We supply technical colleges with teaching equipment, and they ask for a mechatronics training bench: a small manipulator, a belt conveyor and a block feeder with their controls on one table.
Students wire it, write code for its controller, and watch it handle blocks.

1. Volume: 100 benches a year.
2. Work: the colleges' round blocks, 32 mm across and 20 mm high, in metal and plastic. Payload 0.5 kg. Hold at least 8 blocks, tell metal from plastic and one colour from another, and carry each to a place where a student can take it. One block in 20 s or less.
3. Syllabus: a servo, a stepper, compressed air, a DC motor, and a frequency inverter for a three-phase motor that the college brings.
4. Teachers must be able to move equipment about the table without drilling.
5. It must pass a 900 mm doorway. Length and height 1.7 m at most, table top 700 to 900 mm above the floor, mass 80 kg at most.
6. Supply: 220 V single phase, 1000 W at most; air at 0.5 MPa. Dry classrooms.
7. Abuse: a 100 N push on anything that stands out, 300 N leaned on the table top, a 150 N blow on the emergency stop.
8. Faulty student code may run any axis to its end or into an obstacle. Nothing may break.
9. The emergency stop must work without the controller. At a stop or a loss of mains the arm may not fall nor drop its block, and nothing restarts without a deliberate reset.
10. Works cost: about 6,000 euros.
11. The maker is a general machine builder with milling, turning, sheet metal, welding, sawing, printing and assembly. Foundries, moulders, gear cutters, extruders, grinders, coaters and the usual catalogue suppliers are within reach.

The designer's answer:

The blocks weigh little, so students set the loads. A 100 N push on a gripper 0.3 m from its column is 30 N m about the vertical. The same push on top of the column is a long lever on everything below. Faulty code is worse still, because there the drives do the pushing.

**A table that can be rearranged**

A drilled steel top 10 mm thick would weigh 1.5 x 0.75 x 0.01 x 7850 = 88 kg, over the limit by itself, and every new layout would need new holes. I use five hollow aluminium planks, 150 wide, with slots at 25 pitch. Hammer nuts drop in anywhere. Legs and rails are stock 30 x 30 profile, sawn, drilled and tapped as needed, and joined by button screws whose heads slide into the next profile's slot. A welded frame would be cheaper in metal but needs jigs and paint, and couldn't be altered later. The top is 1500 x 750 at 810 high: manipulator and conveyor on the left, controls on the right, push buttons at the front.

**Which arm, and which drive on which axis**

A bought jointed arm would take much of the 6,000 euros and arrive with its drives closed up, leaving little to wire. A gantry would put posts and beams round the belt and hide it. A column that turns, lifts and reaches stands on a 280 mm base and shows each axis separately.

The syllabus gives me the drives but not their places. The lift works against gravity and needs several heights, for belt, chute and travel, so it gets the servo with a brake. The turn carries no weight, so a stepper that loses steps drops nothing. The reach needs only "in" and "out", so air does it, for much less than another servo. The DC motor runs the belt. The inverter's output goes to shrouded terminals for the college's motor.

**Turning**

The stepper holds 1.2 N m, and a 100 N push on the gripper brings 30. A 10:1 gearbox alone gives 12 at best. I add a 20-tooth pinion walking round a fixed 90-tooth gear: 45:1 in all, or 1.2 x 45 x 0.83 = 45 N m, of which I count on 44. That would hold the push, but a stall at that torque would overload bushings, as the next section shows. I therefore set the stepper's driver to half current, 1.5 A, and seal its switches. That leaves 22 N m, and the turn yields to about 75 N on the gripper. The turning parts, under 0.3 kg m² by estimate, need only 0.3 x 1.05 / 0.2 = 1.6 N m to reach full speed in 0.2 s. At 60 degrees a second the motor turns at 450 rpm, comfortable for a stepper. The teeth have 0.2 mm of nominal backlash, 0.9 mm at the gripper, and the motor plate's wide holes let it be set closer. The open fingers clear a block by 2.8 mm a side and centre it in their V's.

A push on top of the servo is 100 N x 0.68 m = 68 N m at the spindle. Two 7205 angular-contact bearings, back to back, carry it. Even over their bare 30 mm width that is 2.3 kN, against about 9 kN static. The turn covers 175 degrees between steel posts, so cables hang in loops and I save a slip ring.

**Lifting, and what faulty code can do**

A 0.64 N m servo on a 5 mm lead gives 2π x 0.64 x 0.9 / 0.005 = 720 N, and 250 mm/s at 3000 rpm. The moving parts weigh about 5 kg by estimate. A ball screw runs backwards under that, hence the brake. The carriage slides on two 20 mm rods, 76 apart, with two bushings on each rod at 86 centres.

Now let the fingers come down on something solid. At the servo's peak of 2160 N, each bushing would see 2160 x 0.2925 / (2 x 0.086) = 3.7 kN, against about 1.4 kN static. I therefore lock the drive's downward torque at 25% of its rated value, or 180 N. With the arm's weight that makes 230 N, and about 400 N on a bushing. The two 12 mm reach rods then carry 115 N each at 242 mm from their front bushings: 27.9 N m over 170 mm³, or 164 MPa, against over 300 at yield for hardened shaft. Each front reach bushing takes 115 x 327.5 / 70 = 540 N, against about 600 static. That is close for an estimated weight, so the arm must be weighed and the lock lowered to suit. Upwards I lock it at 35%, because at full torque an obstacle over the arm would overload the bushings. Sideways, the stepper at full current would stall at about 150 N on the gripper at full reach, and 310 N drawn in. Near the fingertips, 68 mm below the middle of the rods, that would also twist the arm. I estimate up to 1 kN on the lower front bushing, against about 0.6 kN static. It would twist the column too: with the lift up, a lower lift bushing would see up to 2 kN by estimate, against 1.4. Half current halves both. Polyurethane rings end the lift, and the upper limit switch trips 4 mm before its ring. The lower switch slides on a bracket. Set for the belt, it trips with the fingertips 5 mm above it.

**Reach and grip**

A 20 x 150 cylinder lies above the reach rods and pushes through a floating joint, so the rods alone guide. The bought gripper gives about 30 N a finger. At a friction of 0.2 that holds 2 x 30 x 0.2 = 12 N, against 5 N of block.

After a stop the reach and feed cylinders are vented and can be pushed back by hand. With no back pressure to brake the next stroke, their throttles must meter the air in. The gripper has a double-solenoid valve that stays where it was, so the block stays held.

**From magazine to chute**

Blocks stack in an acrylic tube. A 10 mm cylinder pushes the lowest onto the belt. There it rides past a metal sensor and a colour sensor to a V-shaped stop. The stack has 226 mm of height, room for 11 blocks. The arm lays blocks on a chute at 32 degrees, steep enough for them to slide to a lip within reach. The belt's motor and roller are joined by two equal gears in one bored case, so the case alone sets their centres.

**Making 100 a year**

At this volume I buy no dies or moulds. Castings for column and arm would still need every seat bored, so I mill these from sawn 6061. In the foot block and the carriage, related bores are cut in one set-up, because rods and screw must be parallel. Most brackets are laser-cut sheet, bent where needed. Gears go to the hobber. Bearings, rods, screw, cylinders, valves, chains and controls are catalogue parts. A round dowel and a diamond pin locate each of six joints in column and arm, so it goes back where it was without binding.

**Wiring, assembly and service**

One cable chain follows the lift and another the reach. Slotted ducts carry most of the rest. The 24 V supply gives 10 A against a summed peak of 7 A, with the stepper at 1.5 A. The stop button opens a safety relay, which drops the contactor, the servo's torque, the brake and the valve coils. Only the yellow button resets it.

The frame and top come first, then base, spindle unit and disc. The column foot follows, then carriage, screw and head as one unit, the geared stepper from above, and the arm. Conveyor, feeder, chute and controls come last. Two holes in the disc reach the base screws, so the manipulator comes off whole. The stepper lifts out with its pinion.

**Check against the brief**

- Blocks: payload met on grip force; 11 held, met. Sensing of metal and colour is to be tested.
- Cycle: the moves add up to about 11 s, 4.5 of them on the belt. The lift travels 630 mm in a cycle, so its speed lock below adds 630 / 100 - 630 / 250 = 4 s. That makes 15 s against 20, with 5 left for ramps, which are to be tested.
- Syllabus and rearranging: met.
- Size: 1502 x 750 x 1522 mm over the slot strips, top at 810, against 1700 long and high and 700 to 900 for the top. Its 750 passes the 900 doorway. Met.
- Mass: about 67 kg by estimate, without the guard named below, which leaves that 80 - 67 = 13 kg. Met only if weighing with the guard confirms it.
- Power: 240 W at 24 V, 200 W of servo and 400 W of inverter make 840 W before losses. To be tested with the college's motor at full load. At a usual 80% efficiency 840 W draws 1050 W, over the limit. The torque and speed locks below leave the servo 0.35 x 0.4 x 200 = 28 W: (240 + 28 + 400) / 0.8 = 835 W.
- Air: the gripper's 30 N a finger is reckoned at 0.5 MPa, met.
- Pushes: the column's rods see 39 MPa from a push on the servo and, by estimate, about 90 from one on the gripper, against the shafts' 300 at yield, met there. Sideways at the fingertips, 100 N takes a reach bushing to about its static rating; if the push dents it, a larger one must replace it. That push, and those on magazine, sensors, chute and air unit, are to be tested. The feet stand 680 apart in depth, still under the top, so a front-to-back push at the servo tips the bench at roughly 67 x 9.81 x 0.34 / 1.47 = 152 N if its weight is centred. Feet 540 apart would leave 67 x 9.81 x 0.27 / 1.47 = 120 N, a thin margin. Whether the weight is centred is to be tested. So is the blow on the stop button.
- Leaning: 300 N on one plank bends it about 2 mm, which is 12 x 69,000 x 2 x 17 / 1440² = 14 MPa against about 170 at yield. Met.
- Faulty code: the column takes a slow press downwards, and the arm does if weighing confirms the 540 N above. The bought gripper's jaws under 230 N, and under the 314 x 0.55 = 173 N of a reach stalled outwards at peak pressure, are to be checked against the maker's limits and tested; if they fall short, a larger gripper must replace it. A stall sideways, or upwards under an obstacle, would overload bushings at full torque. With upward torque locked at 35%, 0.35 x 720 - 50 = 200 N reach the gripper, less than the 230 N downwards. The same 200 N brakes a descent: with rotor and screw the lift acts like about 75 kg by estimate, so a stop from 250 mm/s would take 75 x 0.25² / (2 x 200) = 12 mm, and the fingers could strike the belt. The lift's speed is therefore locked in the drive at 100 mm/s: 75 x 0.1² / (2 x 200) = 2 mm, within the switch's 5. The stepper's half current brings the sideways loads to 0.5 and 1 kN by estimate, against 0.6 and 1.4 static. Impacts at full speed, a jammed belt, and 230 N on the chute, are to be tested.
- Stop: met by the circuit for a stop or a loss of mains; arm and block put only 54 x 0.005 / (2π) = 0.04 N m on the brake of a 0.64 N m servo. Missed for a loss of air, which releases the block. A piloted check valve at the gripper must hold it shut, with a manual vent. Its size, its mounting and the branch for its pilot line have to be worked out.
- Cost: not costed, so about 6,000 euros isn't shown. Parts and hours have to be priced before release, guard and check valve included. Stock profile, no tooling, air on the reach, an open-loop stepper and no slip ring serve it.

Some weak spots stay open. The turn has neither brake nor encoder, so a hard shove loses position until it homes again, which I accept. Blocks must be fed one at a time, or a finger lands on the next one. If the lower switch is set for a station beside the belt, the fingers can reach the belt. Either way up to 230 N lands on the belt, which is to be tested. And 230 N is too much for a hand, so students keep clear while it runs. Care alone won't do, so keeping hands out is missed: a clear guard round arm and belt, whose door opens the safety relay, must do it. Its frame, its room round the turning arm, its door switch, its mass and its price have to be worked out. Students then take the blocks through the door, with the bench stopped; the chute has room for a full magazine, three abreast. Whether blocks laid at one place spread that way is to be tested.

The model that follows doesn't have these two yet:

- Holding up release: guard.
- Able to follow: check valve.

design.py (build123d, millimetres) builds the pieces and their assembly, and ends with product, the parts list, where each made piece names the folder of its shop programs. Its other words: bodies: what moves as one, the first standing still; joins: how the copies of a body hold; joints: a tree, each at 0 in the pose drawn; stops: copies that meet at the end of a range; loops: pins that close a linkage; couples: gears, screws, belts and cables; cables: drawn only; order: each copy with the way it comes from, and how far; show: about six seconds of the product at work; along: threaded on before the wire is fixed; slings: cloth or cord fast to two bodies; carries: the load of its use; yearly: how many are made in a year; spec: the ratings, loads, sizes and flows of such a product; turn: leaves its place by turning; drives: what moves each axis; tools: tool points with their payload; unit: two parts of one bought reducer or screw. Part 1 of 6:

FILE: design.py
"""Manipulator training bench: profile table, turn-lift-reach manipulator, conveyor, feeder and controls."""

from collections import defaultdict
from contextlib import contextmanager
from functools import cache
from math import acos, asin, atan2, cos, degrees, pi, radians, sin, tan

from build123d import *


UP, DOWN, LEFT, RIGHT, FRONT, BACK = (0, 0, 1), (0, 0, -1), (-1, 0, 0), (1, 0, 0), (0, -1, 0), (0, 1, 0)
ABOVE, BELOW = (Align.CENTER, Align.CENTER, Align.MIN), (Align.CENTER, Align.CENTER, Align.MAX)
SIDES = (-1, 1)

# Metric screws, by size: ISO 261 pitch, tap drill, ISO 273 clearance hole, counterbore
PITCH = {3: 0.5, 4: 0.7, 5: 0.8, 6: 1, 8: 1.25}
TAP_DRILL = {3: 2.5, 4: 3.3, 5: 4.2, 6: 5, 8: 6.8}
CLEARANCE = {3: 3.4, 4: 4.5, 5: 5.5, 6: 6.6, 8: 9}
COUNTERBORE = {3: 6.5, 4: 8, 5: 9.5, 6: 11, 8: 14}
CAP, BUTTON, SUNK, GRUB = "ISO4762", "ISO7380", "ISO10642", "ISO4026"
SUNK_HEAD = 2.24
LEAD_IN, EDGE, SEAT_PLAY, BEARING_PRESS, PEG_PRESS = 0.5, 0.3, 0.02, 0.01, 0.06
DOWEL_D, DOWEL_L = 4, 12
DIAMOND_SHANK, DIAMOND_SHANK_L, DIAMOND_PRESS = 3, 6, 0.01
DIAMOND_H, DIAMOND_W, DIAMOND_LAND, DIAMOND_ROOM = 4, 2.8, 0.8, 0.5  # its head, and the room over it
SHIM_T, NIP = 0.5, 0.04  # a bearing cover's shim is picked to stand proud by the nip
THIN, LIGHT, SHEET, STOUT, PLATE = 0.91, 1.21, 1.9, 3.04, 6.35

# Extrusions
PROFILE, BIG_SLOT, BIG_LIP, BIG_CHAMBER, BIG_CORE, BIG_VOID, BIG_VOID_AT = 30, 8.2, 2.2, 16.5, 12, 4.2, 11.6
SMALL, SLOT, LIP, CHAMBER, SMALL_CORE = 20, 6.2, 1.8, 11, 7.6
CORE_SINK = 6.5  # a screw's head bears on the core, never on a slot's lips
PLANK_W, SLOT_PITCH, PLANK_SLOT_DEPTH, PLANK_WALL, PLANK_PORT, PLANK_BOSS = 150, 25, 8, 1.7, 50, 5

# Bench
LENGTH, DEPTH, TOP = 1500, 750, 810
LEG_X, LEG_Y, LEG_FOOT = (LENGTH - PROFILE) / 2, 340, 28
LEG_L = TOP - PROFILE - LEG_FOOT
LOW_RAIL_Z, APRON_RAIL_Z = 240, 556
UPPER_RAIL_Z = 760
LONG_L, SIDE_L = LENGTH - 2 * PROFILE, 2 * LEG_Y - PROFILE
CAP_T, LEG_CAP_T = 3, 2
TOP_RAIL_L = DEPTH - 2 * CAP_T
ACCESS_D, END_THREAD, LEG_TOP_THREAD, PORT_THREAD, PLANK_SINK = 6, 26, 16, 15, 10.5
PLANK_YS = [k * PLANK_W for k in range(-2, 3)]
PLANK_SCREW_YS = [y + side * PLANK_PORT for y in PLANK_YS for side in SIDES]
APRON_W, APRON_H, APRON_FLANGE = LONG_L + 4, 191.9, 7.9
LEG_STRIP, SHORT_STRIP = 510, 195
NAME_PLATE, NAME_PLATE_AT, NAME_PLATE_HOLES = (115, 60), (-258, -337.5), (52, 25)

# Turntable: from here to the gripper, sizes count from the middle of the disc's top face
AXIS_X, AXIS_Y, DISC_RISE = -368, 87.5, 64
TURN_RANGE = (-100, 75)
DISC_D, DISC_T, BASE_D, BASE_T = 270, 9.53, 280, 12.7
BASE_TOP = BASE_T - DISC_RISE
BASE_SQUARE, BASE_ACCESS_D, BASE_ACCESS_ANGLE = 6 * SLOT_PITCH, 11, 143
SLEW_BEARING, SCREW_BEARING, TAIL_BEARING, ROLLER_BEARING = (25, 52, 15), (12, 28, 8), (10, 26, 8), (8, 16, 5)
SLEW_SHIM, SCREW_SHIM = (42, 52), (22, 28)
SLEW_TOP = -21
SLEW_BOTTOM = SLEW_TOP - 2 * SLEW_BEARING[2]
MODULE, GEAR_TEETH, PINION_TEETH, GEARBOX_RATIO, BACKLASH = 1.5, 90, 20, 10, 0.1
GEAR_Z, GEAR_W, GEAR_BORE, GEAR_PCD = -29, 12, 45, 92
HOUSING_D, HOUSING_H, HOUSING_SPIGOT, SPIGOT_H = 110, GEAR_Z - BASE_TOP, 60, 6
LOCK_NOTCH_W, LOCK_NOTCH_H = 7, 4
FLANGE_D, FLANGE_T, FLANGE_PCD, PILOT_D, PILOT_H, SHOULDER_D, SPINDLE_THREAD = 76, 6, 62, 20, 4.5, 32, 11
SPINDLE_NUT, SCREW_NUT = (25, 32, 38, 10), (12, 18, 22, 8)  # thread, face, outside, height
STEPPER_X = MODULE * (GEAR_TEETH + PINION_TEETH) / 2
NEMA, NEMA_PILOT, NEMA_HOLES = 57, 38.1, 47.14  # NEMA 23
GEARBOX_H, GEARBOX_FLANGE, STEPPER_H, STEPPER_CAP = 42, 9, 38, 16
PINION_Z, PINION_W, PINION_H, PINION_HUB, PINION_BORE, PINION_GRUB = -30, 14, 24, 22, 12, 18
STEPPER_PLATE_L, STEPPER_PLATE_W, STEPPER_PLATE_HOLE, STEPPER_PLATE_SCREW = 84, 62, 5.5, (36, 20)
PINION_ROOM, GUARD_R, GUARD_X, GUARD_W, GUARD_H, GUARD_FLOOR, GUARD_SCREW_Y = 36, 103.5, 72, 58, 25, 3, 23.5
KEY, KEY_L, KEYWAY_TO = 4, 16, 7.8  # DIN 6885 key for a 12 mm shaft
SLEEVE_D, SLEEVE_L, DOG_R, DOG_ANGLE = 14, 31, 112, -45
DOG_WIDTH = 2 * degrees(asin(SLEEVE_D / 2 / DOG_R))
HOME_R, HOME_ANGLE, HOME_TURN, HOME_TIP = 82, -36, -94, -15.5
VALVES_AT, VALVE_SCREWS, VALVE_PORT_XS, COIL_PITCH = (-35, 92), [(-18, -14), (7, -14)], (-5, 18), 13
JUNCTION_AT, JUNCTION_BOX, SOCKET_PITCH, PLUG_L = (83, 62.5), (32, 60, 21), (18, 15), 24
JUNCTION_SCREWS = [(0, side * SOCKET_PITCH[1]) for side in SIDES]

# Lift
LIFT_RANGE, LEAD = (-215, 43), 5
BLOCK_W, BLOCK_L, BLOCK_H, HEAD_Z = 42, 112, 30, 448
ROD_D, ROD_Y, ROD_SOCKET, ROD_SINK = 20, 38, 14, 8.5
ROD_L = HEAD_Z - BLOCK_H + 2 * ROD_SOCKET
FOOT_SCREWS = [(x * 14.5, y * 21) for x in SIDES for y in SIDES]
FOOT_DOWELS = [(15, -49), (-15, 49)]
FOOT_SEAT, HEAD_SEAT, BUFFER_D, BUFFER_H, BUFFER_SINK, BUFFER_SQUEEZE, SCREW_WAY = 12, 19, 26, 12, 3, 0.4, 18
SCREW_D, NUT_D, NUT_L, NUT_FLANGE, NUT_FLANGE_T, NUT_PCD = 16, 28, 32, 48, 10, 38  # DIN 69051 ball nut 16 x 5
CARRIAGE_W, CARRIAGE_L, CARRIAGE_H, CARRIAGE_Z = 40, 116, 132, 254
CARRIAGE_TOP = CARRIAGE_Z + CARRIAGE_H
BUSHING, SMALL_BUSHING = (20, 32, 42), (12, 21, 30)  # LM20UU, LM12UU
BUSHING_SEAT = 128  # one bore holds both bushings of a rod
BUSHING_ZS = (CARRIAGE_TOP - BUSHING_SEAT, CARRIAGE_TOP - BUSHING[2])
BELL_Z, BELL_D, BELL_H, BELL_FLANGE, BELL_FLANGE_T = HEAD_Z + BLOCK_H, 60, 62, 62, 10
BELL_FLOOR, BELL_SPIGOT, BELL_HOLE, BELL_PCD, WINDOW_W = 5, 3, 23, 40, 9
SERVO, SERVO_H, SERVO_CAP, SERVO_PILOT, SERVO_PCD, SERVO_SHAFT, SERVO_SHAFT_L = 60, 108, 18, 50, 70, 14, 30
SERVO_Z, SERVO_SEAM, SERVO_CAP_SCREW = BELL_Z + BELL_H, 72, (14.5, 25.5)
COUPLING_D, COUPLING_L, HUB_L, COUPLING_Z, CLAMP_X = 30, 35, 11, BELL_Z + BELL_FLOOR + 2, 10.5
CLAMP_ZS = (HUB_L / 2, COUPLING_L - HUB_L / 2)
WINDOW_Z = [COUPLING_Z - BELL_Z + z for z in CLAMP_ZS]
LIMIT, LIMIT_Y, LIMIT_HOLES, LIMIT_SPOT, LIMIT_SINK, OVERRUN = (8, 12, 45), 32, (4, 12), 4, 3.2, 4
PICK = -175  # the lift at which a block is taken off the belt
LOW_LIMIT_Z = CARRIAGE_Z + PICK - OVERRUN + LIMIT_SPOT - LIMIT[2]  # trips with the fingertips 5 above the belt
LIMIT_SLIDE = PICK - LIFT_RANGE[0] - 2 * OVERRUN  # for a lower station it slides down, until it trips just before the buffer
SWITCH_BRACKET_W, SWITCH_BRACKET_SCREWS = 14, [(-11, 8), (-11, 22)]
HIGH_LIMIT_Z = CARRIAGE_TOP + LIFT_RANGE[1] - OVERRUN - LIMIT_SPOT + LIMIT[2]
CHAIN_X, CHAIN_W, CHAIN_T, CHAIN_R, CHAIN_BEND_Z, CHAIN_ENDS, CHAIN_HOLES = 44, 25, 18, 48, 432, (48, 252), 7
CHAIN_REAR = -CARRIAGE_L / 2 + CHAIN_T + 2 * CHAIN_R
CHAIN_SCREW_IN = 12
CHAIN_POST_BASE, CHAIN_POST_WINDOW, CHAIN_POST_TAB, CHAIN_POST_SCREW_X, CHAIN_POST_SCREW_ZS = (44, 52), (14, 44), 8, 15, (8, 22)
CLIP_WAY, CLIP_W, CLIP_LUG, CLIP_HOLE = (12.2, 6), 10, 3.5, 12
POST_CLIPS_AT, POST_EAR = [(39.5, 100), (78, 362)], (96, 20)
DISC_CLIP, TABLE_CLIP_X, TABLE_CLIP_SLOTS = (40, 110), -275, (262.5, 287.5)
CHAIN_BRACKET_X, CHAIN_BRACKET_Z, CHAIN_BRACKET_SCREWS = (7, 57), (250, 278), [(16, 260), (16, 271)]

# Reach
STROKE, ARM_X, GUIDE_ZS, GUIDE_D, GUIDE_L, CYLINDER_Z = 150, -68, (274, 316), 12, 290, 354
ARM_T, ARM_BOTTOM = 9.53, 252
ARM_FACE = -CARRIAGE_W / 2 - ARM_T
ARM_BLOCK_T, FRONT_Y, MID_Y, TAIL_Y = SMALL_BUSHING[2], -35, 35, 236
TAIL_T, TAIL_BOSS_L, TAIL_BOSS_Z = 12, 24, 338
WIPER_SEAT, WIPER_SQUEEZE = 3, 0.3
ARM_BLOCK_TOP, EAR_T, EAR_TOP, FRONT_LEFT, MID_LEFT, TAIL_LEFT, TAIL_ZS = 330, 10, 374, -103, -85, -99, (308, 378)
ARM_OUTLINE = [(-50, ARM_BOTTOM), (52, ARM_BOTTOM), (70, 308), (246, 308), (246, 346), (70, 346), (20, 388), (-50, 388)]
ARM_SCREW_ZS, ARM_DOWEL_ZS, TAIL_SCREW_ZS, CARRIAGE_SCREW_Y, CARRIAGE_DOWEL_Z, ARM_SINK = (266, 318), (284, 300), (317, 337), 12, 292, 3
CYLINDER_Y, CYLINDER_L, NOSE_D, NOSE_L, ROD_OUT = FRONT_Y + ARM_BLOCK_T / 2, 68 + STROKE, 22, 20, 44  # ISO 6432, 20 bore
TOOL_Y, TOOL_W, TOOL_T, TOOL_ZS, GUIDE_SOCKET = -231, 36, 12, (258, 374), 5
GRIP_Y, GRIP_Z, GRIP_W, GRIP_T, GRIP_H = -292.5, 322, 32, 24, 49
GRIP_SCREWS = [(x * 11.5, y * 7) for x in SIDES for y in SIDES]
BRACKET_H, BRACKET_T, BRACKET_SLOPE = 22, 8, (14, 35)
BRACKET_SCREWS, GRIP_DOWELS, GRIP_DOWEL_IN = [(-10, 16), (10, 6)], [(x * 11.5, 0) for x in SIDES], 4
BRACKET_DOWELS = [(-x, z) for x, z in BRACKET_SCREWS]
ARM_CHAIN_X, ARM_CHAIN_W, ARM_CHAIN_T, ARM_CHAIN_R, ARM_CHAIN_BEND_Y, ARM_CHAIN_ENDS = -104, 28, 15, 42, 78, (10, -95)
CARRIER_Z, CARRIER_L, CARRIER_W, CARRIER_H, CARRIER_SCREW_ZS = ARM_BOTTOM + 2 * ARM_CHAIN_R, 183, 32, 34, (344, 362)
TRAY_X, TRAY_Y, TRAY_SCREWS = (-119, -84), (-50, 95), [(-93, -43), (-93, -27)]

# Gripper, from the middle of its top face
PIVOT_X, PIVOT_Z, LEVER_DROP, JAW_STROKE = 7, -32, 10, 4
LEVER_ANGLE = degrees(atan2(JAW_STROKE / 2, LEVER_DROP))
PISTON_STROKE = JAW_STROKE * PIVOT_X / LEVER_DROP
JAW_FACE, JAW_W, JAW_SCREW_ZS = 14, 8, (-62, -69)
FINGER_X, FINGER_W, FINGER_TOP, FINGER_STEP, FINGER_TIP, FINGER_GAP = (10, 26.5), 14, -56.5, -78, -100, 17.5
FINGER_VEE, VEE_ROOT_R = 140, 4

# Conveyor
BELT_Y, ROLLER_Z, DRIVE_X, TAIL_X = -205, 900, -674, 14
ROLLER_D, ROLLER_W, CROWN, BELT_W, BELT_T = 21, 39, 0.2, 38, 1.2
BEAM_L, BEAM_FRONT = 660, BELT_Y - SMALL
ROLLER_PLATE, ROLLER_PLATE_SCREWS, TENSION_SLOT, ROLLER_PLATE_HOLE = (56, 24, 7), (24, 36), 6, 12.5
TONGUE_W, TONGUE_H, TONGUE_FROM, TONGUE_HOLE, ROLLER_FLOAT = SLOT - 0.1, 1.4, 14, 4.3, 0.25
TENSION_BLOCK_AT, TENSION_BLOCK_XS, JACK_Y, JACK_L = 61, (-12, 8), 7.5, 30
DRIVE_JOURNAL, JOURNAL_FLAT, ROLLER_SHOULDER = 23, 3.5, 10
SPUR_MODULE, SPUR_TEETH, SPUR_W, SPUR_H, SPUR_HUB, SPUR_ANGLE, WORM_RATIO = 1, 18, 8, 15, 15, -60, 50
MOTOR_X, MOTOR_Y, MOTOR_Z = DRIVE_X + SPUR_MODULE * SPUR_TEETH * cos(radians(SPUR_ANGLE)), -254, ROLLER_Z + SPUR_MODULE * SPUR_TEETH * sin(radians(SPUR_ANGLE))
MOTOR_GEAR_TURN = 180 / SPUR_TEETH
MOTOR_SCREWS, MOTOR_PILOT, MOTOR_PILOT_L, WORM_AT = [(-26, 26), (26, 26), (-26, -26)], 22, 5, (-31, -28)
GEAR_FACE = BEAM_FRONT - DRIVE_JOURNAL
GEAR_CASE_T, GEAR_CASE_WAY, GEAR_CASE_GRIP = BEAM_FRONT - MOTOR_Y - STOUT, 23, 15
MOTOR_BRACKET, MOTOR_BRACKET_HOLES = (66, 54, 112), [(-20, 41.5), (20, 41.5)]
POST_XS, POST_TOP = (-551, -122), 936
POST_L = POST_TOP - TOP - PLATE
FOOT_PLATE_L, FOOT_PLATE_SCREWS = 44, [(-11, 22.5), (11, 22.5)]
SENSOR_X, SENSOR_Z, SENSOR_BRACKET, SENSOR_BRACKET_ZS, SENSOR_SCREW_X = -205, 926, (66, 40), (890, 963), 22
STOP_X, STOP_BRACKET_X, STOP_BRACKET_Z, STOP_SCREW_XS = -452, (-504, -430), (866, 936), (-490, -462)
PICK_X, END_STOP_Z, END_STOP_T, FIBRE_AT = AXIS_X + ARM_X, 913, 7, (-441, 926)
END_STOP_XS, END_STOP_SCREW_XS, STOP_NOTCH, CHEEK_GAP, CHEEK_FLARE = (-51, 54), (-46, -36), (31, 19), 33, (16, 2)  # from the block's middle

# Feeder
TUBE_X, TUBE_Y, BED_TOP, FEED = -120, -156, 912, 50
FEEDER_POST_Y, BED_W, BED_FRONT = -160, 60, -184
FEEDER_POST_L = BED_TOP - TOP - 2 * PLATE
WORK_D = 32  # the round blocks that it sorts
MAGAZINE_D, MAGAZINE_H, MAGAZINE_BORE, MAGAZINE_SOCKET, CHANNEL_H, MAGAZINE_SCREW_X, MAGAZINE_GRUB = 54, 63, 34, 20, 21.5, 22, 53
TUBE_D, TUBE_WALL, TUBE_L, RING_D, RING_H, RING_SOCKET = 46, 6, 178, 52, 12, 7
PUSHER, PUSHER_Y = (33.4, 56, 19), TUBE_Y + MAGAZINE_BORE / 2 + 1
FEED_BLOCK, FEED_BLOCK_SCREW_X, FEED_Z, FEED_ROD_IN, FEED_NOSE, FEED_ROD_OUT = (42, 12, 24), 15, 10, 10, 12, 28
FEED_CYLINDER_Y = PUSHER_Y + PUSHER[1] - FEED_ROD_IN + FEED_ROD_OUT
FEED_VALVE_AT = (-125, 12.5)

# Chute
CHUTE_SLOPE, CHUTE_L, CHUTE_W, CHUTE_POST_X, CHUTE_POST_Y, CHUTE_SCREW_IN = 32, 215, 100, -652, -85, 25
CHUTE_AT, CHUTE_RIM = (-712, CHUTE_POST_Y + SMALL + STOUT, 955), 10
CHUTE_LIP = 30  # the sides rise from the rim's height to a lip half a block higher than a block
CHUTE_SCREW_ZS = [(x, CHUTE_AT[2] - (CHUTE_POST_X + x - CHUTE_AT[0]) * tan(radians(CHUTE_SLOPE))) for x in (-SMALL / 2, SMALL / 2)]

# Air unit
STAND_AT, STAND_W, STAND_FOOT, STAND_H, STAND_ARM, STAND_TILT, STAND_HOLES = (-605, 349), 44, 25, 94, 48, 20, [(-12, 13.5), (12, 13.5)]
AIR_UNIT_ALONG, AIR_UNIT_SCREW, AIR_UNIT_PITCH = 26, 10, 27
TEE_AT, TEE_SCREW, TEE_PORT_Z, TEE_REACH = (-438, 262.5), (-13, 0), 8, 18

# Console
CONSOLE_X, CONSOLE_Y, CONSOLE_L, CONSOLE_SPAN, CONSOLE_POST_L = 467, -337.5, 310, 100, 155
CONSOLE_TIE_X, CONSOLE_POST_X = 134, (CONSOLE_L - SMALL) / 2
PANEL_KNEE, PANEL_FLAT, PANEL_TUCK, PANEL_NOTCH = 12, 30, (SMALL - SMALL_CORE) / 2, 18
BUTTON_PITCH, BUTTON_UP, BUTTON_HOLE = 52, 88, 22.3  # IEC 60947-5-1 hole
BUTTON_D, BUTTON_FLOOR, BUTTON_WEB, BUTTON_STROKE = 23, 4, -3, 4
PANEL_RUN = [(0, -PANEL_TUCK), (0, PANEL_KNEE), (CONSOLE_SPAN + SMALL / 2 - PANEL_FLAT, CONSOLE_POST_L + SHEET / 2), (CONSOLE_SPAN + SMALL / 2, CONSOLE_POST_L + SHEET / 2)]
PANEL_SLOPE = degrees(atan2(PANEL_RUN[2][1] - PANEL_KNEE, PANEL_RUN[2][0]))

# Ducts and controls
DUCT_W, DUCT_H, DUCT_WALL, DUCT_HOLE, DUCT_PITCH, DUCT_HOLE_Z, DUCT_SCREW_IN = 40, 30, 1.5, (7.4, 13), 14, 13, 62.5
DUCTS = {  # name: length, middle, turned across the bench
    "front": (650, (-175, -270), False), "cross": (600, (130, 50), True), "rear": (325, (-52.5, 205), False),
    "bay front": (500, (400, -122.5), False), "bay middle": (500, (400, 72.5), False), "bay rear": (500, (400, 330), False), "right": (500, (670, 100), True)}
DUCT_MOUTH, BAYS = (34, 19), ("bay front", "bay middle", "bay rear")
DUCT_BRANCHES = {"front": [("cross", 1)], "cross": [("rear", 1), *[(bay, -1) for bay in BAYS]], "right": [(bay, 1) for bay in BAYS]}
DIN_W, DIN_H = 35, 7.5  # IEC 60715 top-hat rail
FRONT_RAIL, REAR_RAIL = (376, 460, -12.5), (240, 520, 237.5)
PLC_X = 387
RAIL_UNITS = {"Contactor": (509, 45, 86), "Breaker": (554, 36, 80), "Mains inlet": (589, 32, 66), "Safety relay": (617, 22.5, 86), "Brake relay": (632, 6.2, 76)}  # x, width, height
SUPPLY_AT, DRIVE_AT, INVERTER_AT, DC_CONTROL_AT, DRIVER_AT = (212, -25), (182, 200), (262, 225), (314, 225), (285, 112.5)
LUG_T = 3
TOOTHED_WASHER, SERRATED_WASHER = (4.3, 8, 0.5), (6.4, 10, 0.7)  # DIN 6798 A for M4; safety washer for an M6 cap screw
EARTH_AT, EARTH_BAR, EARTH_SCREW_X = (386, 287.5), (84, 12, 20), 49
TIE_MOUNT, TIE_MOUNT_AT = (19, 19, 4), (14.5, -150)
BOARD, BOARD_AT, BOARD_HOLES, BOARD_LIFT = (170, 62, 1.6), (526, 137.5), [(x * 79, y * SLOT_PITCH) for x in SIDES for y in SIDES] + [(-8, -SLOT_PITCH), (32, SLOT_PITCH)], 8
FIELD_TERMINALS = {"metal": (-63, 3), "colour": (-49, 3), "belt end": (-35, 3), "feeder": (-21, 3), "manipulator": (21, 12), "feed valve": (49, 3)}  # x and poles
PLC_TERMINALS, TERMINAL_Y = {"supply": (-56, 2), "signals": (-7, 16), "coil supply": (56, 2)}, 25


# ---------------------------------------------------------------- features


def on(normal, points, x_dir=None):
    return [Location(Plane(point, x_dir=x_dir, z_dir=normal)) for point in points]


def level(points, z):
    return [(x, y, z) for x, y in points]


def polar(radius, angle):
    return (radius * cos(radians(angle)), radius * sin(radians(angle)))


def bolt_circle(diameter, count, start):
    return [polar(diameter / 2, start + 360 * k / count) for k in range(count)]


def square(side):
    return [(x * side / 2, y * side / 2) for x in SIDES for y in SIDES]


def slab(xs, ys, zs, mode=Mode.ADD):
    with Locations((sum(xs) / 2, sum(ys) / 2, sum(zs) / 2)):
        Box(abs(xs[1] - xs[0]), abs(ys[1] - ys[0]), abs(zs[1] - zs[0]), mode=mode)


def about(size, middle=0):
    return (middle - size / 2, middle + size / 2)


def boss(normal, points, d, height):
    with Locations(*on(normal, points)):
        Cylinder(d / 2, height, align=ABOVE)


def hexagon(normal, point, across_flats, height, mode=Mode.ADD):
    with BuildSketch(Plane(point, z_dir=normal)) as section:
        RegularPolygon(across_flats / 2, 6, major_radius=False)
    extrude(section.sketch, height, mode=mode)


def hole(normal, points, d, depth, lead_in=0):
    with Locations(*on(normal, points)):
        Cylinder(d / 2, depth, align=BELOW, mode=Mode.SUBTRACT)
        if lead_in:
            Cone(d / 2, d / 2 + lead_in, lead_in, align=BELOW, mode=Mode.SUBTRACT)


def seat(normal, points, d, depth):
    hole(normal, points, d + SEAT_PLAY, depth, LEAD_IN)


def tapped_blind(normal, points, m, depth):
    hole(normal, points, m, depth)
    hole(normal, points, TAP_DRILL[m], depth + 3 * PITCH[m])


def pin_seats(normal, pair, thickness):
    """Reamed right through: the first holds an ISO 2338 dowel, the second a diamond pin's shank."""
    for point, d, lead_in in zip(pair, (DOWEL_D, DIAMOND_SHANK), (0.3, 0.2)):
        hole(normal, [point], d, thickness, lead_in)


def dowel_holes(normal, pair):
    """Reamed blind, to go over a dowel and a diamond pin's head; the drill runs on a little."""
    for point, depth, run_on in zip(pair, (DOWEL_L / 2 + 1, DIAMOND_H), (1, DIAMOND_ROOM)):
        hole(normal, [point], DOWEL_D, depth, 0.3)
        hole(normal, [point], DOWEL_D - 0.2, depth + run_on)


def counterbored(normal, points, m, depth, sink):
    hole(normal, points, CLEARANCE[m], depth)
    hole(normal, points, COUNTERBORE[m], sink)


def countersunk(normal, points, m, depth):
    hole(normal, points, CLEARANCE[m], depth, (SUNK_HEAD * m - CLEARANCE[m]) / 2)


def polygon(plane, points, corner=0):
    with BuildSketch(plane) as section:
        Polygon(*points, align=None)
        if corner:
            fillet(section.vertices(), corner)
    return section.sketch


def turned(outside, inside=(), plane=Plane.XZ, axis=Axis.Z, mode=Mode.ADD):
    """Both profiles are (radius, height), from the bottom up."""
    inside = inside or [(0, outside[0][1]), (0, outside[-1][1])]
    revolve(polygon(plane, list(dict.fromkeys([*outside, *inside[::-1]]))), axis, mode=mode)


def shaft(d, z0, z1, edge=LEAD_IN):
    return [(d / 2 - edge, z0), (d / 2, z0 + edge), (d / 2, z1 - edge), (d / 2 - edge, z1)]


def bore(d, z0, z1, edge=LEAD_IN):
    return shaft(d, z0, z1, -edge)[:1] + [(d / 2, z0 + edge), (d / 2, z1 - edge)] + shaft(d, z0, z1, -edge)[3:]


def folded(run, thickness, width):
    """Sheet along a middle line of (y, z) corners, bent to an inside radius of one thickness."""
    with BuildSketch(Plane.YZ) as section:
        with BuildLine():
            FilletPolyline(*run, radius=1.5 * thickness)
        trace(line_width=thickness)
    extrude(section.sketch, width / 2, both=True)


def angle_run(foot, height, thickness):
    return [(foot, thickness / 2), (thickness / 2, thickness / 2), (thickness / 2, height)]


def gear_outline(module, teeth):
    """Involute teeth of 20 degrees, a gap centred on +x."""
    pitch = module * teeth / 2
    base, tip, root = pitch * cos(radians(20)), pitch + module, pitch - 1.25 * module
    involute = lambda r: degrees(tan(acos(base / r)) - acos(base / r)) if r > base else 0
    half = lambda r: degrees((pi * module / 2 - BACKLASH) / 2 / pitch) + involute(pitch) - involute(r)
    flank = [max(base, root), (max(base, root) + tip) / 2, tip]
    with BuildSketch() as outline:
        with BuildLine():
            for k in range(teeth):
                middle = 360 * (k + 0.5) / teeth
                for side in SIDES:
                    ThreePointArc(*[polar(r, middle + side * half(r)) for r in flank])
                    if root < base:
                        Line(polar(root, middle + side * half(base)), polar(base, middle + side * half(base)))
                Line(polar(tip, middle - half(tip)), polar(tip, middle + half(tip)))
                Line(polar(root, middle + half(flank[0])), polar(root, middle + 360 / teeth - half(flank[0])))
        make_face()
    return outline.sketch


# ---------------------------------------------------------------- extrusions


def t_slot(size, opening, lip, chamber, core):
    """One slot in the face at y = size / 2, from right to left."""
    face, web = size / 2, 1.9
    right = [(opening / 2, face), (opening / 2, face - lip), (chamber / 2, face - lip), (chamber / 2, chamber / 2 + web * size / PROFILE), (core / 2 - web * size / PROFILE, core / 2)]
    if size == PROFILE:
        right[-1] = (opening / 2, core / 2)
    return right + [(-x, y) for x, y in right[::-1]]


def slotted_outline(size, cells, slot, corner=1):
    """A row of square cells along x with a slot in each free face, anticlockwise."""
    reach, half, points = (cells - 1) * size / 2, size / 2, []
    centres = [reach - k * size for k in range(cells)]
    for way in (1, -1):
        side = [(reach + y, -x) for x, y in slot] + [(reach + half, half - corner), (reach + half - corner, half)]
        side += [(centre + x, y) for centre in centres for x, y in slot] + [(-reach - half + corner, half), (-reach - half, half - corner)]
        points += [(way * x, way * y) for x, y in side]
    return points


def plank_outline():
    top, floor = PROFILE / 2, PROFILE / 2 - PLANK_SLOT_DEPTH
    right = [(SLOT / 2, top), (SLOT / 2, top - LIP), (CHAMBER / 2, top - LIP), (CHAMBER / 2, floor)]
    slot = right + [(-x, y) for x, y in right[::-1]]
    slots = [(PLANK_W / 2 - (k + 0.5) * SLOT_PITCH + x, y) for k in range(PLANK_W // SLOT_PITCH) for x, y in slot]
    return [(-PLANK_W / 2, -top), (PLANK_W / 2, -top), (PLANK_W / 2, top), *slots, (-PLANK_W / 2, top)]


def plank_voids():
    """Four cells under the slots and five channels between them; the screw ports stand in the two outer webs."""
    top, bottom, web = PROFILE / 2 - PLANK_SLOT_DEPTH - PLANK_WALL, PLANK_WALL - PROFILE / 2, PLANK_WALL / 2
    port = lambda side: [(PLANK_PORT + side * x, y) for x, y in ((web, bottom), (web, -PLANK_BOSS), (PLANK_BOSS, -PLANK_BOSS / 2), (PLANK_BOSS, top))]
    outer = port(1) + [(PLANK_W / 2 - PLANK_WALL, top), (PLANK_W / 2 - PLANK_WALL, bottom)]
    inner = port(-1) + [(web, top), (web, bottom)]
    gap = SLOT_PITCH / 2 - CHAMBER / 2 - PLANK_WALL
    channel = lambda x0, x1: [(x0, top + PLANK_WALL), (x1, top + PLANK_WALL), (x1, PROFILE / 2 - LIP), (x0, PROFILE / 2 - LIP)]
    edge = channel(PLANK_W / 2 - gap, PLANK_W / 2 - PLANK_WALL)
    return [[(side * x, y) for x, y in cell] for cell in (outer, inner, edge) for side in SIDES] + [channel(k * SLOT_PITCH - gap, k * SLOT_PITCH + gap) for k in range(-2, 3)]


SMALL_SLOT = t_slot(SMALL, SLOT, LIP, CHAMBER, SMALL_CORE)
WIDE_CORES = [(-SMALL / 2, 0), (SMALL / 2, 0)]
SECTIONS = {  # outline, voids, round ports as (x, y, d)
    "30 x 30": (slotted_outline(PROFILE, 1, t_slot(PROFILE, BIG_SLOT, BIG_LIP, BIG_CHAMBER, BIG_CORE)), [], [(0, 0, TAP_DRILL[8])] + [(x, y, BIG_VOID) for x, y in square(2 * BIG_VOID_AT)]),
    "20 x 20": (slotted_outline(SMALL, 1, SMALL_SLOT), [], [(0, 0, TAP_DRILL[5])]),
    "20 x 40": (slotted_outline(SMALL, 2, SMALL_SLOT), [[(5.5, -2), (5.5, 2), (2.8, 5.5), (2.8, 8.2), (-2.8, 8.2), (-2.8, 5.5), (-5.5, 2), (-5.5, -2), (-2.8, -5.5), (-2.8, -8.2), (2.8, -8.2), (2.8, -5.5)]], [(x, y, TAP_DRILL[5]) for x, y in WIDE_CORES]),
    "plank": (plank_outline(), plank_voids(), [(side * PLANK_PORT, 0, TAP_DRILL[6]) for side in SIDES])}


def extrusion(name, length):
    outline, voids, ports = SECTIONS[name]
    with BuildSketch() as section:
        Polygon(*outline, align=None)
        for void in voids:
            Polygon(*void, align=None, mode=Mode.SUBTRACT)
        for x, y, d in ports:
            with Locations((x, y)):
                Circle(d / 2, mode=Mode.SUBTRACT)
    extrude(section.sketch, length, dir=UP)


def tapped_ends(cores, m, length, bottom, top):
    if bottom:
        hole(DOWN, level(cores, 0), m, bottom)
    if top:
        hole(UP, level(cores, length), m, top)


# ---------------------------------------------------------------- bench


@cache
def make_leg():
    with BuildPart() as leg:
        extrusion("30 x 30", LEG_L)
        tapped_ends([(0, 0)], 8, LEG_L, END_THREAD, LEG_TOP_THREAD)
        hole(BACK, [(0, PROFILE / 2, LOW_RAIL_Z - LEG_FOOT)], ACCESS_D, PROFILE)
        hole(RIGHT, [(PROFILE / 2, 0, z - LEG_FOOT) for z in (APRON_RAIL_Z, UPPER_RAIL_Z)], ACCESS_D, PROFILE)
    return leg.part


@cache
def make_side_rail():
    with BuildPart() as rail:
        extrusion("30 x 30", SIDE_L)
        tapped_ends([(0, 0)], 8, SIDE_L, END_THREAD, END_THREAD)
        hole(RIGHT, [(PROFILE / 2, 0, SIDE_L / 2)], ACCESS_D, PROFILE)
    return rail.part


@cache
def make_long_rail():
    with BuildPart() as rail:
        extrusion("30 x 30", LONG_L)
        tapped_ends([(0, 0)], 8, LONG_L, END_THREAD, END_THREAD)
    return rail.part


@cache
def make_top_rail():
    with BuildPart() as rail:
        extrusion("30 x 30", TOP_RAIL_L)
        hole(BACK, [(0, PROFILE / 2, TOP_RAIL_L / 2 + side * LEG_Y) for side in SIDES], ACCESS_D, PROFILE)
        counterbored(RIGHT, [(PROFILE / 2, 0, TOP_RAIL_L / 2 + y) for y in PLANK_SCREW_YS], 6, PROFILE, PLANK_SINK)
    return rail.part


@cache
def make_plank():
    with BuildPart() as plank:
        extrusion("plank", LONG_L)
        tapped_ends([(side * PLANK_PORT, 0) for side in SIDES], 6, LONG_L, END_THREAD, END_THREAD)
    return plank.part


APRON_RUN = angle_run(APRON_FLANGE, APRON_H - LIGHT / 2, LIGHT) + [(APRON_FLANGE, APRON_H - LIGHT / 2)]


@cache
def make_apron():
    """Its flanges fill the 8 mm slots of the rails."""
    with BuildPart() as apron:
        folded(APRON_RUN, LIGHT, APRON_W)
    return apron.part


NAME_PLATE_SCREWS = [(x * NAME_PLATE_HOLES[0], y * NAME_PLATE_HOLES[1]) for x in SIDES for y in SIDES]


@cache
def make_name_plate():
    with BuildPart() as plate:
        with BuildSketch():
            RectangleRounded(*NAME_PLATE, 3)
        extrude(amount=THIN)
        hole(UP, level(NAME_PLATE_SCREWS, THIN), CLEARANCE[4], THIN)
    return plate.part


@cache
def make_foot():
    with BuildPart() as foot:
        turned([(15, 0), (16, 2), (15, 9), (11, 15), (4, 17), (4, LEG_FOOT + 19.5), (3.5, LEG_FOOT + 20)])
    return foot.part


@cache
def make_leg_cap():
    with BuildPart() as cap:
        with BuildSketch():
            RectangleRounded(PROFILE, PROFILE, 2)
            Circle(4.2, mode=Mode.SUBTRACT)
        extrude(amount=LEG_CAP_T)
    return cap.part


@cache
def make_end_cap(size, cells=1):
    # the barbs of its pegs are left out
    with BuildPart() as cap:
        with BuildSketch():
            RectangleRounded(size * cells, size, 1.5)
        extrude(amount=CAP_T)
        chamfer(cap.edges().group_by(Axis.Z)[-1], 0.6)
        boss(DOWN, level(WIDE_CORES if cells == 2 else [(0, 0)], 0), TAP_DRILL[8 if size == PROFILE else 5] + PEG_PRESS, size / 5)
    return cap.part


@cache
def make_slot_strip(length):
    """Snaps into an 8 mm slot; the profile's face lies at x = 0."""
    half = [(0.8, 5), (0, 5.5), (0, 4.05), (-BIG_LIP, 4.05), (-BIG_LIP, 4.45), (-3.4, 3.8), (-3.4, 3.3), (0, 3.3)]
    with BuildPart() as strip:
        extrude(polygon(Plane.XY, half + [(x, -y) for x, y in half[::-1]]), length / 2, both=True)
    return strip.part


# ---------------------------------------------------------------- turntable

GEAR_SCREWS, FLANGE_SCREWS, FLANGE_DOWEL = bolt_circle(GEAR_PCD, 4, 45), bolt_circle(FLANGE_PCD, 6, 30), (FLANGE_PCD / 2, 0)
BASE_SCREWS, BASE_ACCESS = square(BASE_SQUARE), bolt_circle(BASE_SQUARE / cos(pi / 4), 2, BASE_ACCESS_ANGLE)
STEPPER_PLATE_SCREWS = [(x * STEPPER_PLATE_SCREW[0], y * STEPPER_PLATE_SCREW[1]) for x in SIDES for y in SIDES]
GUARD_SCREWS = [(STEPPER_X, side * GUARD_SCREW_Y) for side in SIDES]
DOG_AT, HOME_AT = polar(DOG_R, DOG_ANGLE), polar(HOME_R, HOME_ANGLE)
POSTS_AT = [polar(DOG_R, DOG_ANGLE + TURN_RANGE[0] - DOG_WIDTH), polar(DOG_R, DOG_ANGLE + TURN_RANGE[1] + DOG_WIDTH), polar(HOME_R, HOME_ANGLE + HOME_TURN)]
DISC_M4 = {name: [(at[0] + x, at[1] + y) for x, y in screws] for name, at, screws in (
    ("valves", VALVES_AT, VALVE_SCREWS), ("junction", JUNCTION_AT, JUNCTION_SCREWS), ("stepper", (STEPPER_X, 0), STEPPER_PLATE_SCREWS))}


@cache
def make_base_plate():
    with BuildPart() as base:
        Cylinder(BASE_D / 2, BASE_T, align=ABOVE)
        chamfer(base.edges().group_by(Axis.Z)[-1], 1)
        hole(UP, [(0, 0, BASE_T)], HOUSING_SPIGOT, BASE_T, LEAD_IN)
        hole(UP, level(GEAR_SCREWS + POSTS_AT, BASE_T), 6, BASE_T)
        hole(UP, level(BASE_SCREWS, BASE_T), CLEARANCE[5], BASE_T)
    return base.part


HOUSING_OUTSIDE = shaft(HOUSING_SPIGOT - 0.2, -SPIGOT_H, 0)[:2] + [(HOUSING_SPIGOT / 2 - 0.1, 0)] + shaft(HOUSING_D, 0, HOUSING_H)
HOUSING_SEAT = SLEW_BEARING[1] - BEARING_PRESS
HOUSING_INSIDE = [(GEAR_BORE / 2, -SPIGOT_H), (GEAR_BORE / 2, SLEW_BOTTOM - BASE_TOP), (HOUSING_SEAT / 2, SLEW_BOTTOM - BASE_TOP)] + bore(HOUSING_SEAT, 0, HOUSING_H)[2:]


@cache
def make_bearing_housing():
    """A key reaches the spindle nut's locking screw through the notch in its spigot."""
    with BuildPart() as housing:
        turned(HOUSING_OUTSIDE, HOUSING_INSIDE)
        slab((0, HOUSING_SPIGOT / 2), about(LOCK_NOTCH_W), (-SPIGOT_H, LOCK_NOTCH_H - SPIGOT_H), Mode.SUBTRACT)
        hole(UP, level(GEAR_SCREWS, HOUSING_H), CLEARANCE[6], HOUSING_H)
    return housing.part


GEAR_SEAT, GEAR_SHOULDER = SLEW_BEARING[1] + SEAT_PLAY, SLEW_TOP + SHIM_T - NIP - GEAR_Z
GEAR_INSIDE = bore(GEAR_SEAT, 0, GEAR_W)[:2] + [(GEAR_SEAT / 2, GEAR_SHOULDER), (GEAR_BORE / 2, GEAR_SHOULDER), (GEAR_BORE / 2, GEAR_W)]


@cache
def make_fixed_gear():
    """Centres on the upper bearing's outer ring, and clamps both outer rings through a shim."""
    with BuildPart() as gear:
        extrude(gear_outline(MODULE, GEAR_TEETH), GEAR_W, dir=UP)
        turned(GEAR_INSIDE, mode=Mode.SUBTRACT)
        hole(UP, level(GEAR_SCREWS, GEAR_W), CLEARANCE[6], GEAR_W)
    return gear.part


SPINDLE_SHOULDER, SPINDLE_SEAT_END = SLEW_TOP + DISC_T, SLEW_BOTTOM + DISC_T
SPINDLE_END, SPINDLE_RELIEF = SPINDLE_SEAT_END - SPINDLE_THREAD, (SPINDLE_SEAT_END - 0.65, SPINDLE_SEAT_END + 2, 22.6)
SPINDLE_SEAT = SLEW_BEARING[0] + BEARING_PRESS
SPINDLE_OUTSIDE = (shaft(SLEW_BEARING[0], SPINDLE_END, 0, 1.2)[:2] + [(SLEW_BEARING[0] / 2, SPINDLE_RELIEF[0] + 1), (SPINDLE_SEAT / 2, SPINDLE_RELIEF[0] + 1.5)]
                   + [(SPINDLE_SEAT / 2, SPINDLE_SHOULDER), (SHOULDER_D / 2, SPINDLE_SHOULDER), (SHOULDER_D / 2, -FLANGE_T)]
                   + shaft(FLANGE_D, -FLANGE_T, 0) + [(PILOT_D / 2 - 0.01, 0)] + shaft(PILOT_D - 0.02, 0, PILOT_H)[2:])


@cache
def make_spindle():
    """M25 x 1.5 for a KMK 5 locknut."""
    with BuildPart() as spindle:
        turned(SPINDLE_OUTSIDE)
        z0, z1, d = SPINDLE_RELIEF
        turned([(SHOULDER_D / 2, z0), (SHOULDER_D / 2, z1)], [(d / 2, z0), (d / 2, z1)], mode=Mode.SUBTRACT)
        hole(UP, level(FLANGE_SCREWS, 0), 5, FLANGE_T)
        hole(UP, level([FLANGE_DOWEL], 0), DOWEL_D, FLANGE_T, 0.3)
    return spindle.part


@cache
def make_disc():
    """Its two access holes turn over each of the base's screws, so the manipulator is aligned and taken off whole."""
    with BuildPart() as disc:
        Cylinder(DISC_D / 2, DISC_T, align=BELOW)
        chamfer(disc.edges().group_by(Axis.Z)[-1], 1)
        seat(UP, [(0, 0, 0)], PILOT_D, DISC_T)
        countersunk(UP, level(FLANGE_SCREWS, 0), 5, DISC_T)
        hole(UP, level([FLANGE_DOWEL], 0), DOWEL_D, DISC_T, 0.3)
        pin_seats(UP, level(FOOT_DOWELS, 0), DISC_T)
        hole(UP, level(FOOT_SCREWS, 0), 5, DISC_T)
        hole(UP, [(STEPPER_X, 0, 0)], PINION_ROOM, DISC_T, LEAD_IN)
        countersunk(UP, level(GUARD_SCREWS, 0), 4, DISC_T)
        hole(UP, level([HOME_AT], 0), 12.5, DISC_T)
        hole(UP, level(BASE_ACCESS, 0), BASE_ACCESS_D, DISC_T)
        hole(UP, level([DOG_AT], 0), 6, DISC_T)
        hole(UP, level(sum(DISC_M4.values(), []), 0), 4, DISC_T)
        hole(UP, [(DISC_CLIP[0], DISC_CLIP[1] - CLIP_HOLE, 0)], 3, DISC_T)
    return disc.part


@cache
def make_pinion():
    with BuildPart() as pinion:
        extrude(gear_outline(MODULE, PINION_TEETH), PINION_W, dir=UP)
        turned(shaft(PINION_HUB, 0, PINION_H))
        turned(bore(PINION_BORE + SEAT_PLAY, 0, PINION_H, EDGE), mode=Mode.SUBTRACT)
        slab((0, KEYWAY_TO), about(KEY), (0, PINION_H), Mode.SUBTRACT)
        hole(BACK, [(0, PINION_HUB / 2, PINION_GRUB)], 4, PINION_HUB / 2)
    return pinion.part


@cache
def make_stepper_plate():
    """The stepper lifts out with its pinion by the four outer holes, whose play sets the backlash."""
    with BuildPart() as plate:
        flat_plate(about(STEPPER_PLATE_L), about(STEPPER_PLATE_W), STOUT, 4)
        hole(UP, [(0, 0, STOUT)], NEMA_PILOT + 0.2, STOUT)
        countersunk(DOWN, level(square(NEMA_HOLES), 0), 4, STOUT)
        hole(UP, level(STEPPER_PLATE_SCREWS, STOUT), STEPPER_PLATE_HOLE, STOUT)
    return plate.part


@cache
def make_pinion_guard():
    """A cup under the disc, open toward the fixed gear; it passes inside the stop posts."""
    with BuildPart() as guard:
        with BuildSketch():
            Circle(GUARD_R)
            with Locations((GUARD_X, 0)):
                Rectangle(GUARD_R, GUARD_W, align=(Align.MIN, Align.CENTER), mode=Mode.INTERSECT)
        extrude(amount=-GUARD_H)
        hole(UP, [(STEPPER_X, 0, 0)], PINION_ROOM, GUARD_H - GUARD_FLOOR)
        slab((0, STEPPER_X), about(PINION_ROOM), (GUARD_FLOOR - GUARD_H, 0), Mode.SUBTRACT)
        tapped_blind(UP, level(GUARD_SCREWS, 0), 4, 12)
    return guard.part


@cache
def make_stop_sleeve():
    with BuildPart() as sleeve:
        turned(shaft(SLEEVE_D, 0, SLEEVE_L))
        hole(UP, [(0, 0, SLEEVE_L)], CLEARANCE[6], SLEEVE_L)
    return sleeve.part


def nema_body(z0, z1, side=NEMA, corner=5):
    with BuildSketch(Plane.XY.offset(z0)) as section:
        Rectangle(side, side)
        chamfer(section.vertices(), corner)
    extrude(section.sketch, z1 - z0)


STEPPER_Z = GEARBOX_H + GEARBOX_FLANGE
STEPPER_TOP = STEPPER_Z + STEPPER_H + STEPPER_CAP

@cache
def make_gearbox_case():
    with BuildPart() as case:
        nema_body(STOUT, GEARBOX_H, corner=1.5)
        boss(DOWN, [(0, 0, STOUT)], NEMA_PILOT - 0.04, 2)
        hole(UP, [(0, 0, GEARBOX_H)], 44, GEARBOX_H - 16)
        hole(DOWN, [(0, 0, 0)], 17.06, 16)
        hole(DOWN, level(square(NEMA_HOLES), STOUT), 4, 10)
    return case.part


@cache
def make_gearbox_flange():
    with BuildPart() as flange:
        nema_body(GEARBOX_H, STEPPER_Z, NEMA + 2, 1.5)
        hole(UP, [(0, 0, STEPPER_Z)], 8.06, GEARBOX_FLANGE)
    return flange.part


@cache
def make_gearbox_output():
    """Planet carrier with its shaft; the teeth inside are left out."""
    with BuildPart() as output:
        turned(shaft(PINION_BORE, PINION_Z, 0)[:2] + [(PINION_BORE / 2, PINION_Z + PINION_H), (8.5, PINION_Z + PINION_H), (8.5, 16.05), (21, 16.05), (21, GEARBOX_H - 0.1)])
        hole(UP, [(0, 0, GEARBOX_H)], 9, 16)
        slab((PINION_BORE / 2 - 2.5, PINION_BORE), about(KEY), about(KEY_L, PINION_Z + PINION_H / 2), Mode.SUBTRACT)
    return output.part


@cache
def make_key():
    with BuildPart() as key:
        Box(KEY, KEY, KEY_L)
    return key.part


@cache
def make_stepper_stator():
    with BuildPart() as stator:
        nema_body(STEPPER_Z, STEPPER_Z + STEPPER_H, NEMA - 1)
        hole(UP, [(0, 0, STEPPER_Z + STEPPER_H)], 35, STEPPER_H)
    return stator.part


@cache
def make_stepper_cap():
    with BuildPart() as cap:
        nema_body(STEPPER_TOP - STEPPER_CAP, STEPPER_TOP, NEMA - 1)
        fillet(cap.edges().group_by(Axis.Z)[-1], 2)
        slab(about(30), (-NEMA / 2 - 1, -NEMA / 2 + 0.5), (STEPPER_TOP - 31, STEPPER_TOP - 3))
        hole(UP, [(0, 0, STEPPER_TOP)], 8.06, STEPPER_CAP)
        boss(BACK, [(0, NEMA / 2 - 0.5, STEPPER_TOP - 9)], 10, 6)
    return cap.part


@cache
def make_stepper_rotor():
    with BuildPart() as rotor:
        turned([(4, GEARBOX_H - 15), (4, STEPPER_Z + 0.1), (17, STEPPER_Z + 0.1), (17, STEPPER_Z + STEPPER_H - 0.1), (4, STEPPER_Z + STEPPER_H - 0.1), (4, STEPPER_TOP - 2)])
    return rotor.part


@cache
def make_locknut(d, face, outside, height):
    # its radial locking screw is left out
    with BuildPart() as nut:
        turned([(outside / 2, -height), (outside / 2, -2), (face / 2, 0)], [(d / 2, -height), (d / 2, 0)])
        with PolarLocations(outside / 2, 4):
            Box(3, outside / 8, 2 * height, mode=Mode.SUBTRACT)
    return nut.part


COIL_XS = [(k - 1.5) * COIL_PITCH for k in range(4)]


@cache
def make_valve_block():
    """The reach's 5/3 valve vents both ports when its coils are off; the gripper's 5/2 valve stays as its last coil left it."""
    with BuildPart() as block:
        slab(about(54), about(40), (0, 14))
        for side in SIDES:
            slab(about(2 * COIL_PITCH - 0.5, side * COIL_PITCH), (-8, 20), (14, 40))
        boss(FRONT, [(x, -8, z) for x in VALVE_PORT_XS for z in (23, 34)], 8, 5)
        boss(LEFT, [(-27, -12, 7)], 10, 23)
        boss(UP, [(-50, -12, 1)], 12, 22)
        boss(BACK, [(-50, -12, 16)], 10, 12)
        hole(UP, level(VALVE_SCREWS, 14), CLEARANCE[4], 14)
    return block.part


@cache
def make_valve_coil():
    with BuildPart() as coil:
        slab(about(COIL_PITCH - 1), about(24), (0, 27))
        fillet(coil.edges().filter_by(Axis.Z), 2)
        boss(UP, [(0, 0, 27)], 9, 5)
        slab(about(8), (12, 19), (5, 21))
    return coil.part


JUNCTION_PORTS = [(side * SOCKET_PITCH[0] / 2, (row - 1.5) * SOCKET_PITCH[1]) for row in range(4) for side in SIDES]


@cache
def make_junction_box():
    """M8 sockets to IEC 61076-2-104."""
    width, length, height = JUNCTION_BOX
    with BuildPart() as box:
        flat_plate(about(width), about(length), height, 4)
        hole(UP, level(JUNCTION_PORTS, height), 8, 6)
        boss(RIGHT, [(width / 2, 0, 10)], 10, 4)
        hole(UP, level(JUNCTION_SCREWS, height), CLEARANCE[4], height)
    return box.part


@cache
def make_sensor_plug():
    # its keyed insert and its pins are left out
    with BuildPart() as plug:
        turned(shaft(8, -5, 0)[:2] + [(4, 0), (5, 0), (5, 8), (4.3, 8), (4.3, PLUG_L - 7), (2.5, PLUG_L)])
    return plug.part


# ---------------------------------------------------------------- lift

RODS_AT = [(0, side * ROD_Y) for side in SIDES]
NUT_SCREWS, BELL_SCREWS, SERVO_SCREWS = bolt_circle(NUT_PCD, 4, 45), bolt_circle(BELL_PCD, 4, 45), bolt_circle(SERVO_PCD, 4, 45)
CARRIAGE_SCREWS = [(side * CARRIAGE_SCREW_Y, z) for side in SIDES for z in ARM_SCREW_ZS]
CARRIAGE_DOWELS = [(side * CARRIAGE_SCREW_Y, CARRIAGE_DOWEL_Z) for side in SIDES]
SCREW_BOTTOM, SCREW_SHOULDER = BLOCK_H - FOOT_SEAT, BELL_Z - HEAD_SEAT


@cache
def make_foot_block():
    """The tail bearing is driven out through the hole under its seat."""
    with BuildPart() as block:
        Box(BLOCK_W, BLOCK_L, BLOCK_H, align=ABOVE)
        chamfer(block.edges().filter_by(Axis.Z), 1)
        seat(UP, level(RODS_AT, BLOCK_H), ROD_D, ROD_SOCKET)
        counterbored(DOWN, level(RODS_AT, 0), 8, BLOCK_H, ROD_SINK)
        hole(UP, [(0, 0, BLOCK_H)], TAIL_BEARING[1] - BEARING_PRESS, FOOT_SEAT, LEAD_IN)
        hole(UP, [(0, 0, BLOCK_H)], SCREW_WAY + 4, BLOCK_H)
        counterbored(UP, level(FOOT_SCREWS, BLOCK_H), 5, BLOCK_H, 8)
        dowel_holes(DOWN, level(FOOT_DOWELS, 0))
        tapped_blind(RIGHT, [(BLOCK_W / 2, y, z) for y, z in SWITCH_BRACKET_SCREWS], 3, 6.5)
        tapped_blind(BACK, [(CHAIN_POST_SCREW_X, BLOCK_L / 2, z) for z in CHAIN_POST_SCREW_ZS], 4, 11)
    return block.part


@cache
def make_head_block():
    with BuildPart() as block:
        Box(BLOCK_W, BLOCK_L, BLOCK_H, align=ABOVE)
        chamfer(block.edges().filter_by(Axis.Z), 1)
        seat(DOWN, level(RODS_AT, 0), ROD_D, ROD_SOCKET)
        counterbored(UP, level(RODS_AT, BLOCK_H), 8, BLOCK_H, ROD_SINK)
        hole(UP, [(0, 0, BLOCK_H)], SCREW_BEARING[1] - BEARING_PRESS, HEAD_SEAT, LEAD_IN)
        hole(UP, [(0, 0, BLOCK_H)], SCREW_WAY + 4, BLOCK_H)
        hole(DOWN, [(0, 0, 0)], BUFFER_D, BUFFER_SINK, LEAD_IN)
        tapped_blind(UP, level(BELL_SCREWS, BLOCK_H), 4, 13)
        tapped_blind(RIGHT, [(BLOCK_W / 2, LIMIT_Y, HIGH_LIMIT_Z - HEAD_Z - z) for z in LIMIT_HOLES], 3, 6)
        tapped_blind(BACK, [(CHAIN_POST_SCREW_X, BLOCK_L / 2, z) for z in CHAIN_POST_SCREW_ZS], 4, 11)
    return block.part


@cache
def make_carriage():
    """Two bushings on each rod take the arm's moment: the lower stands on the seat's floor, the upper is set flush, both with retaining compound."""
    with BuildPart() as carriage:
        Box(CARRIAGE_W, CARRIAGE_L, CARRIAGE_H, align=ABOVE)
        chamfer(carriage.edges().filter_by(Axis.Z), 1)
        seat(UP, level(RODS_AT, CARRIAGE_H), BUSHING[1], BUSHING_SEAT)
        hole(UP, level(RODS_AT, CARRIAGE_H), ROD_D + 2, CARRIAGE_H)
        seat(UP, [(0, 0, CARRIAGE_H)], NUT_D, NUT_L + 1)
        hole(UP, [(0, 0, CARRIAGE_H)], SCREW_WAY, CARRIAGE_H)
        tapped_blind(UP, level(NUT_SCREWS, CARRIAGE_H), 5, 12)
        tapped_blind(LEFT, [(-CARRIAGE_W / 2, y, z - CARRIAGE_Z) for y, z in CARRIAGE_SCREWS], 5, 11)
        dowel_holes(LEFT, [(-CARRIAGE_W / 2, y, z - CARRIAGE_Z) for y, z in CARRIAGE_DOWELS])
        tapped_blind(FRONT, [(x, -CARRIAGE_L / 2, z - CARRIAGE_Z) for x, z in CHAIN_BRACKET_SCREWS], 3, 8)
    return carriage.part


BELL_NECK, SPIGOT_L = BELL_H - BELL_FLANGE_T, BELL_SPIGOT - SHIM_T + NIP
BELL_OUTSIDE = shaft(SCREW_BEARING[1] - 0.06, -SPIGOT_L, 0, 0.3)[:2] + [(SCREW_BEARING[1] / 2 - 0.03, 0)] + shaft(BELL_D, 0, BELL_NECK)[:2] + [(BELL_D / 2, BELL_NECK)]
BELL_INSIDE = [(BELL_HOLE / 2, -SPIGOT_L), (BELL_HOLE / 2, BELL_FLOOR), (SERVO_PILOT / 2, BELL_FLOOR)] + bore(SERVO_PILOT, 0, BELL_H)[2:]


@cache
def make_coupling_housing():
    """Its spigot clamps the outer rings of the screw's bearings through a shim; the top takes a 60 mm servo flange."""
    with BuildPart() as housing:
        turned(BELL_OUTSIDE)
        with BuildSketch(Plane.XY.offset(BELL_NECK)):
            RectangleRounded(BELL_FLANGE, BELL_FLANGE, 3)
        extrude(amount=BELL_FLANGE_T)
        turned(BELL_INSIDE, mode=Mode.SUBTRACT)
        hole(UP, level(BELL_SCREWS, BELL_FLOOR), CLEARANCE[4], BELL_FLOOR)
        hole(UP, level(SERVO_SCREWS, BELL_H), 5, BELL_FLANGE_T)
        with BuildSketch(Plane.XZ):
            with Locations((CLAMP_X, sum(WINDOW_Z) / 2)):
                SlotCenterToCenter(WINDOW_Z[1] - WINDOW_Z[0], WINDOW_W, rotation=90)
        extrude(amount=-BELL_D, mode=Mode.SUBTRACT)
    return housing.part


@cache
def make_guide_shaft(d, length, m, both_ends):
    with BuildPart() as rod:
        turned(shaft(d, 0, length))
        tapped_ends([(0, 0)], m, length, 2.5 * m, 2.5 * m * both_ends)
    return rod.part


@cache
def make_bushing(bore_d, outside, length):
    with BuildPart() as bushing:
        turned(shaft(outside, 0, length), bore(bore_d + 0.05, 0, length))
    return bushing.part
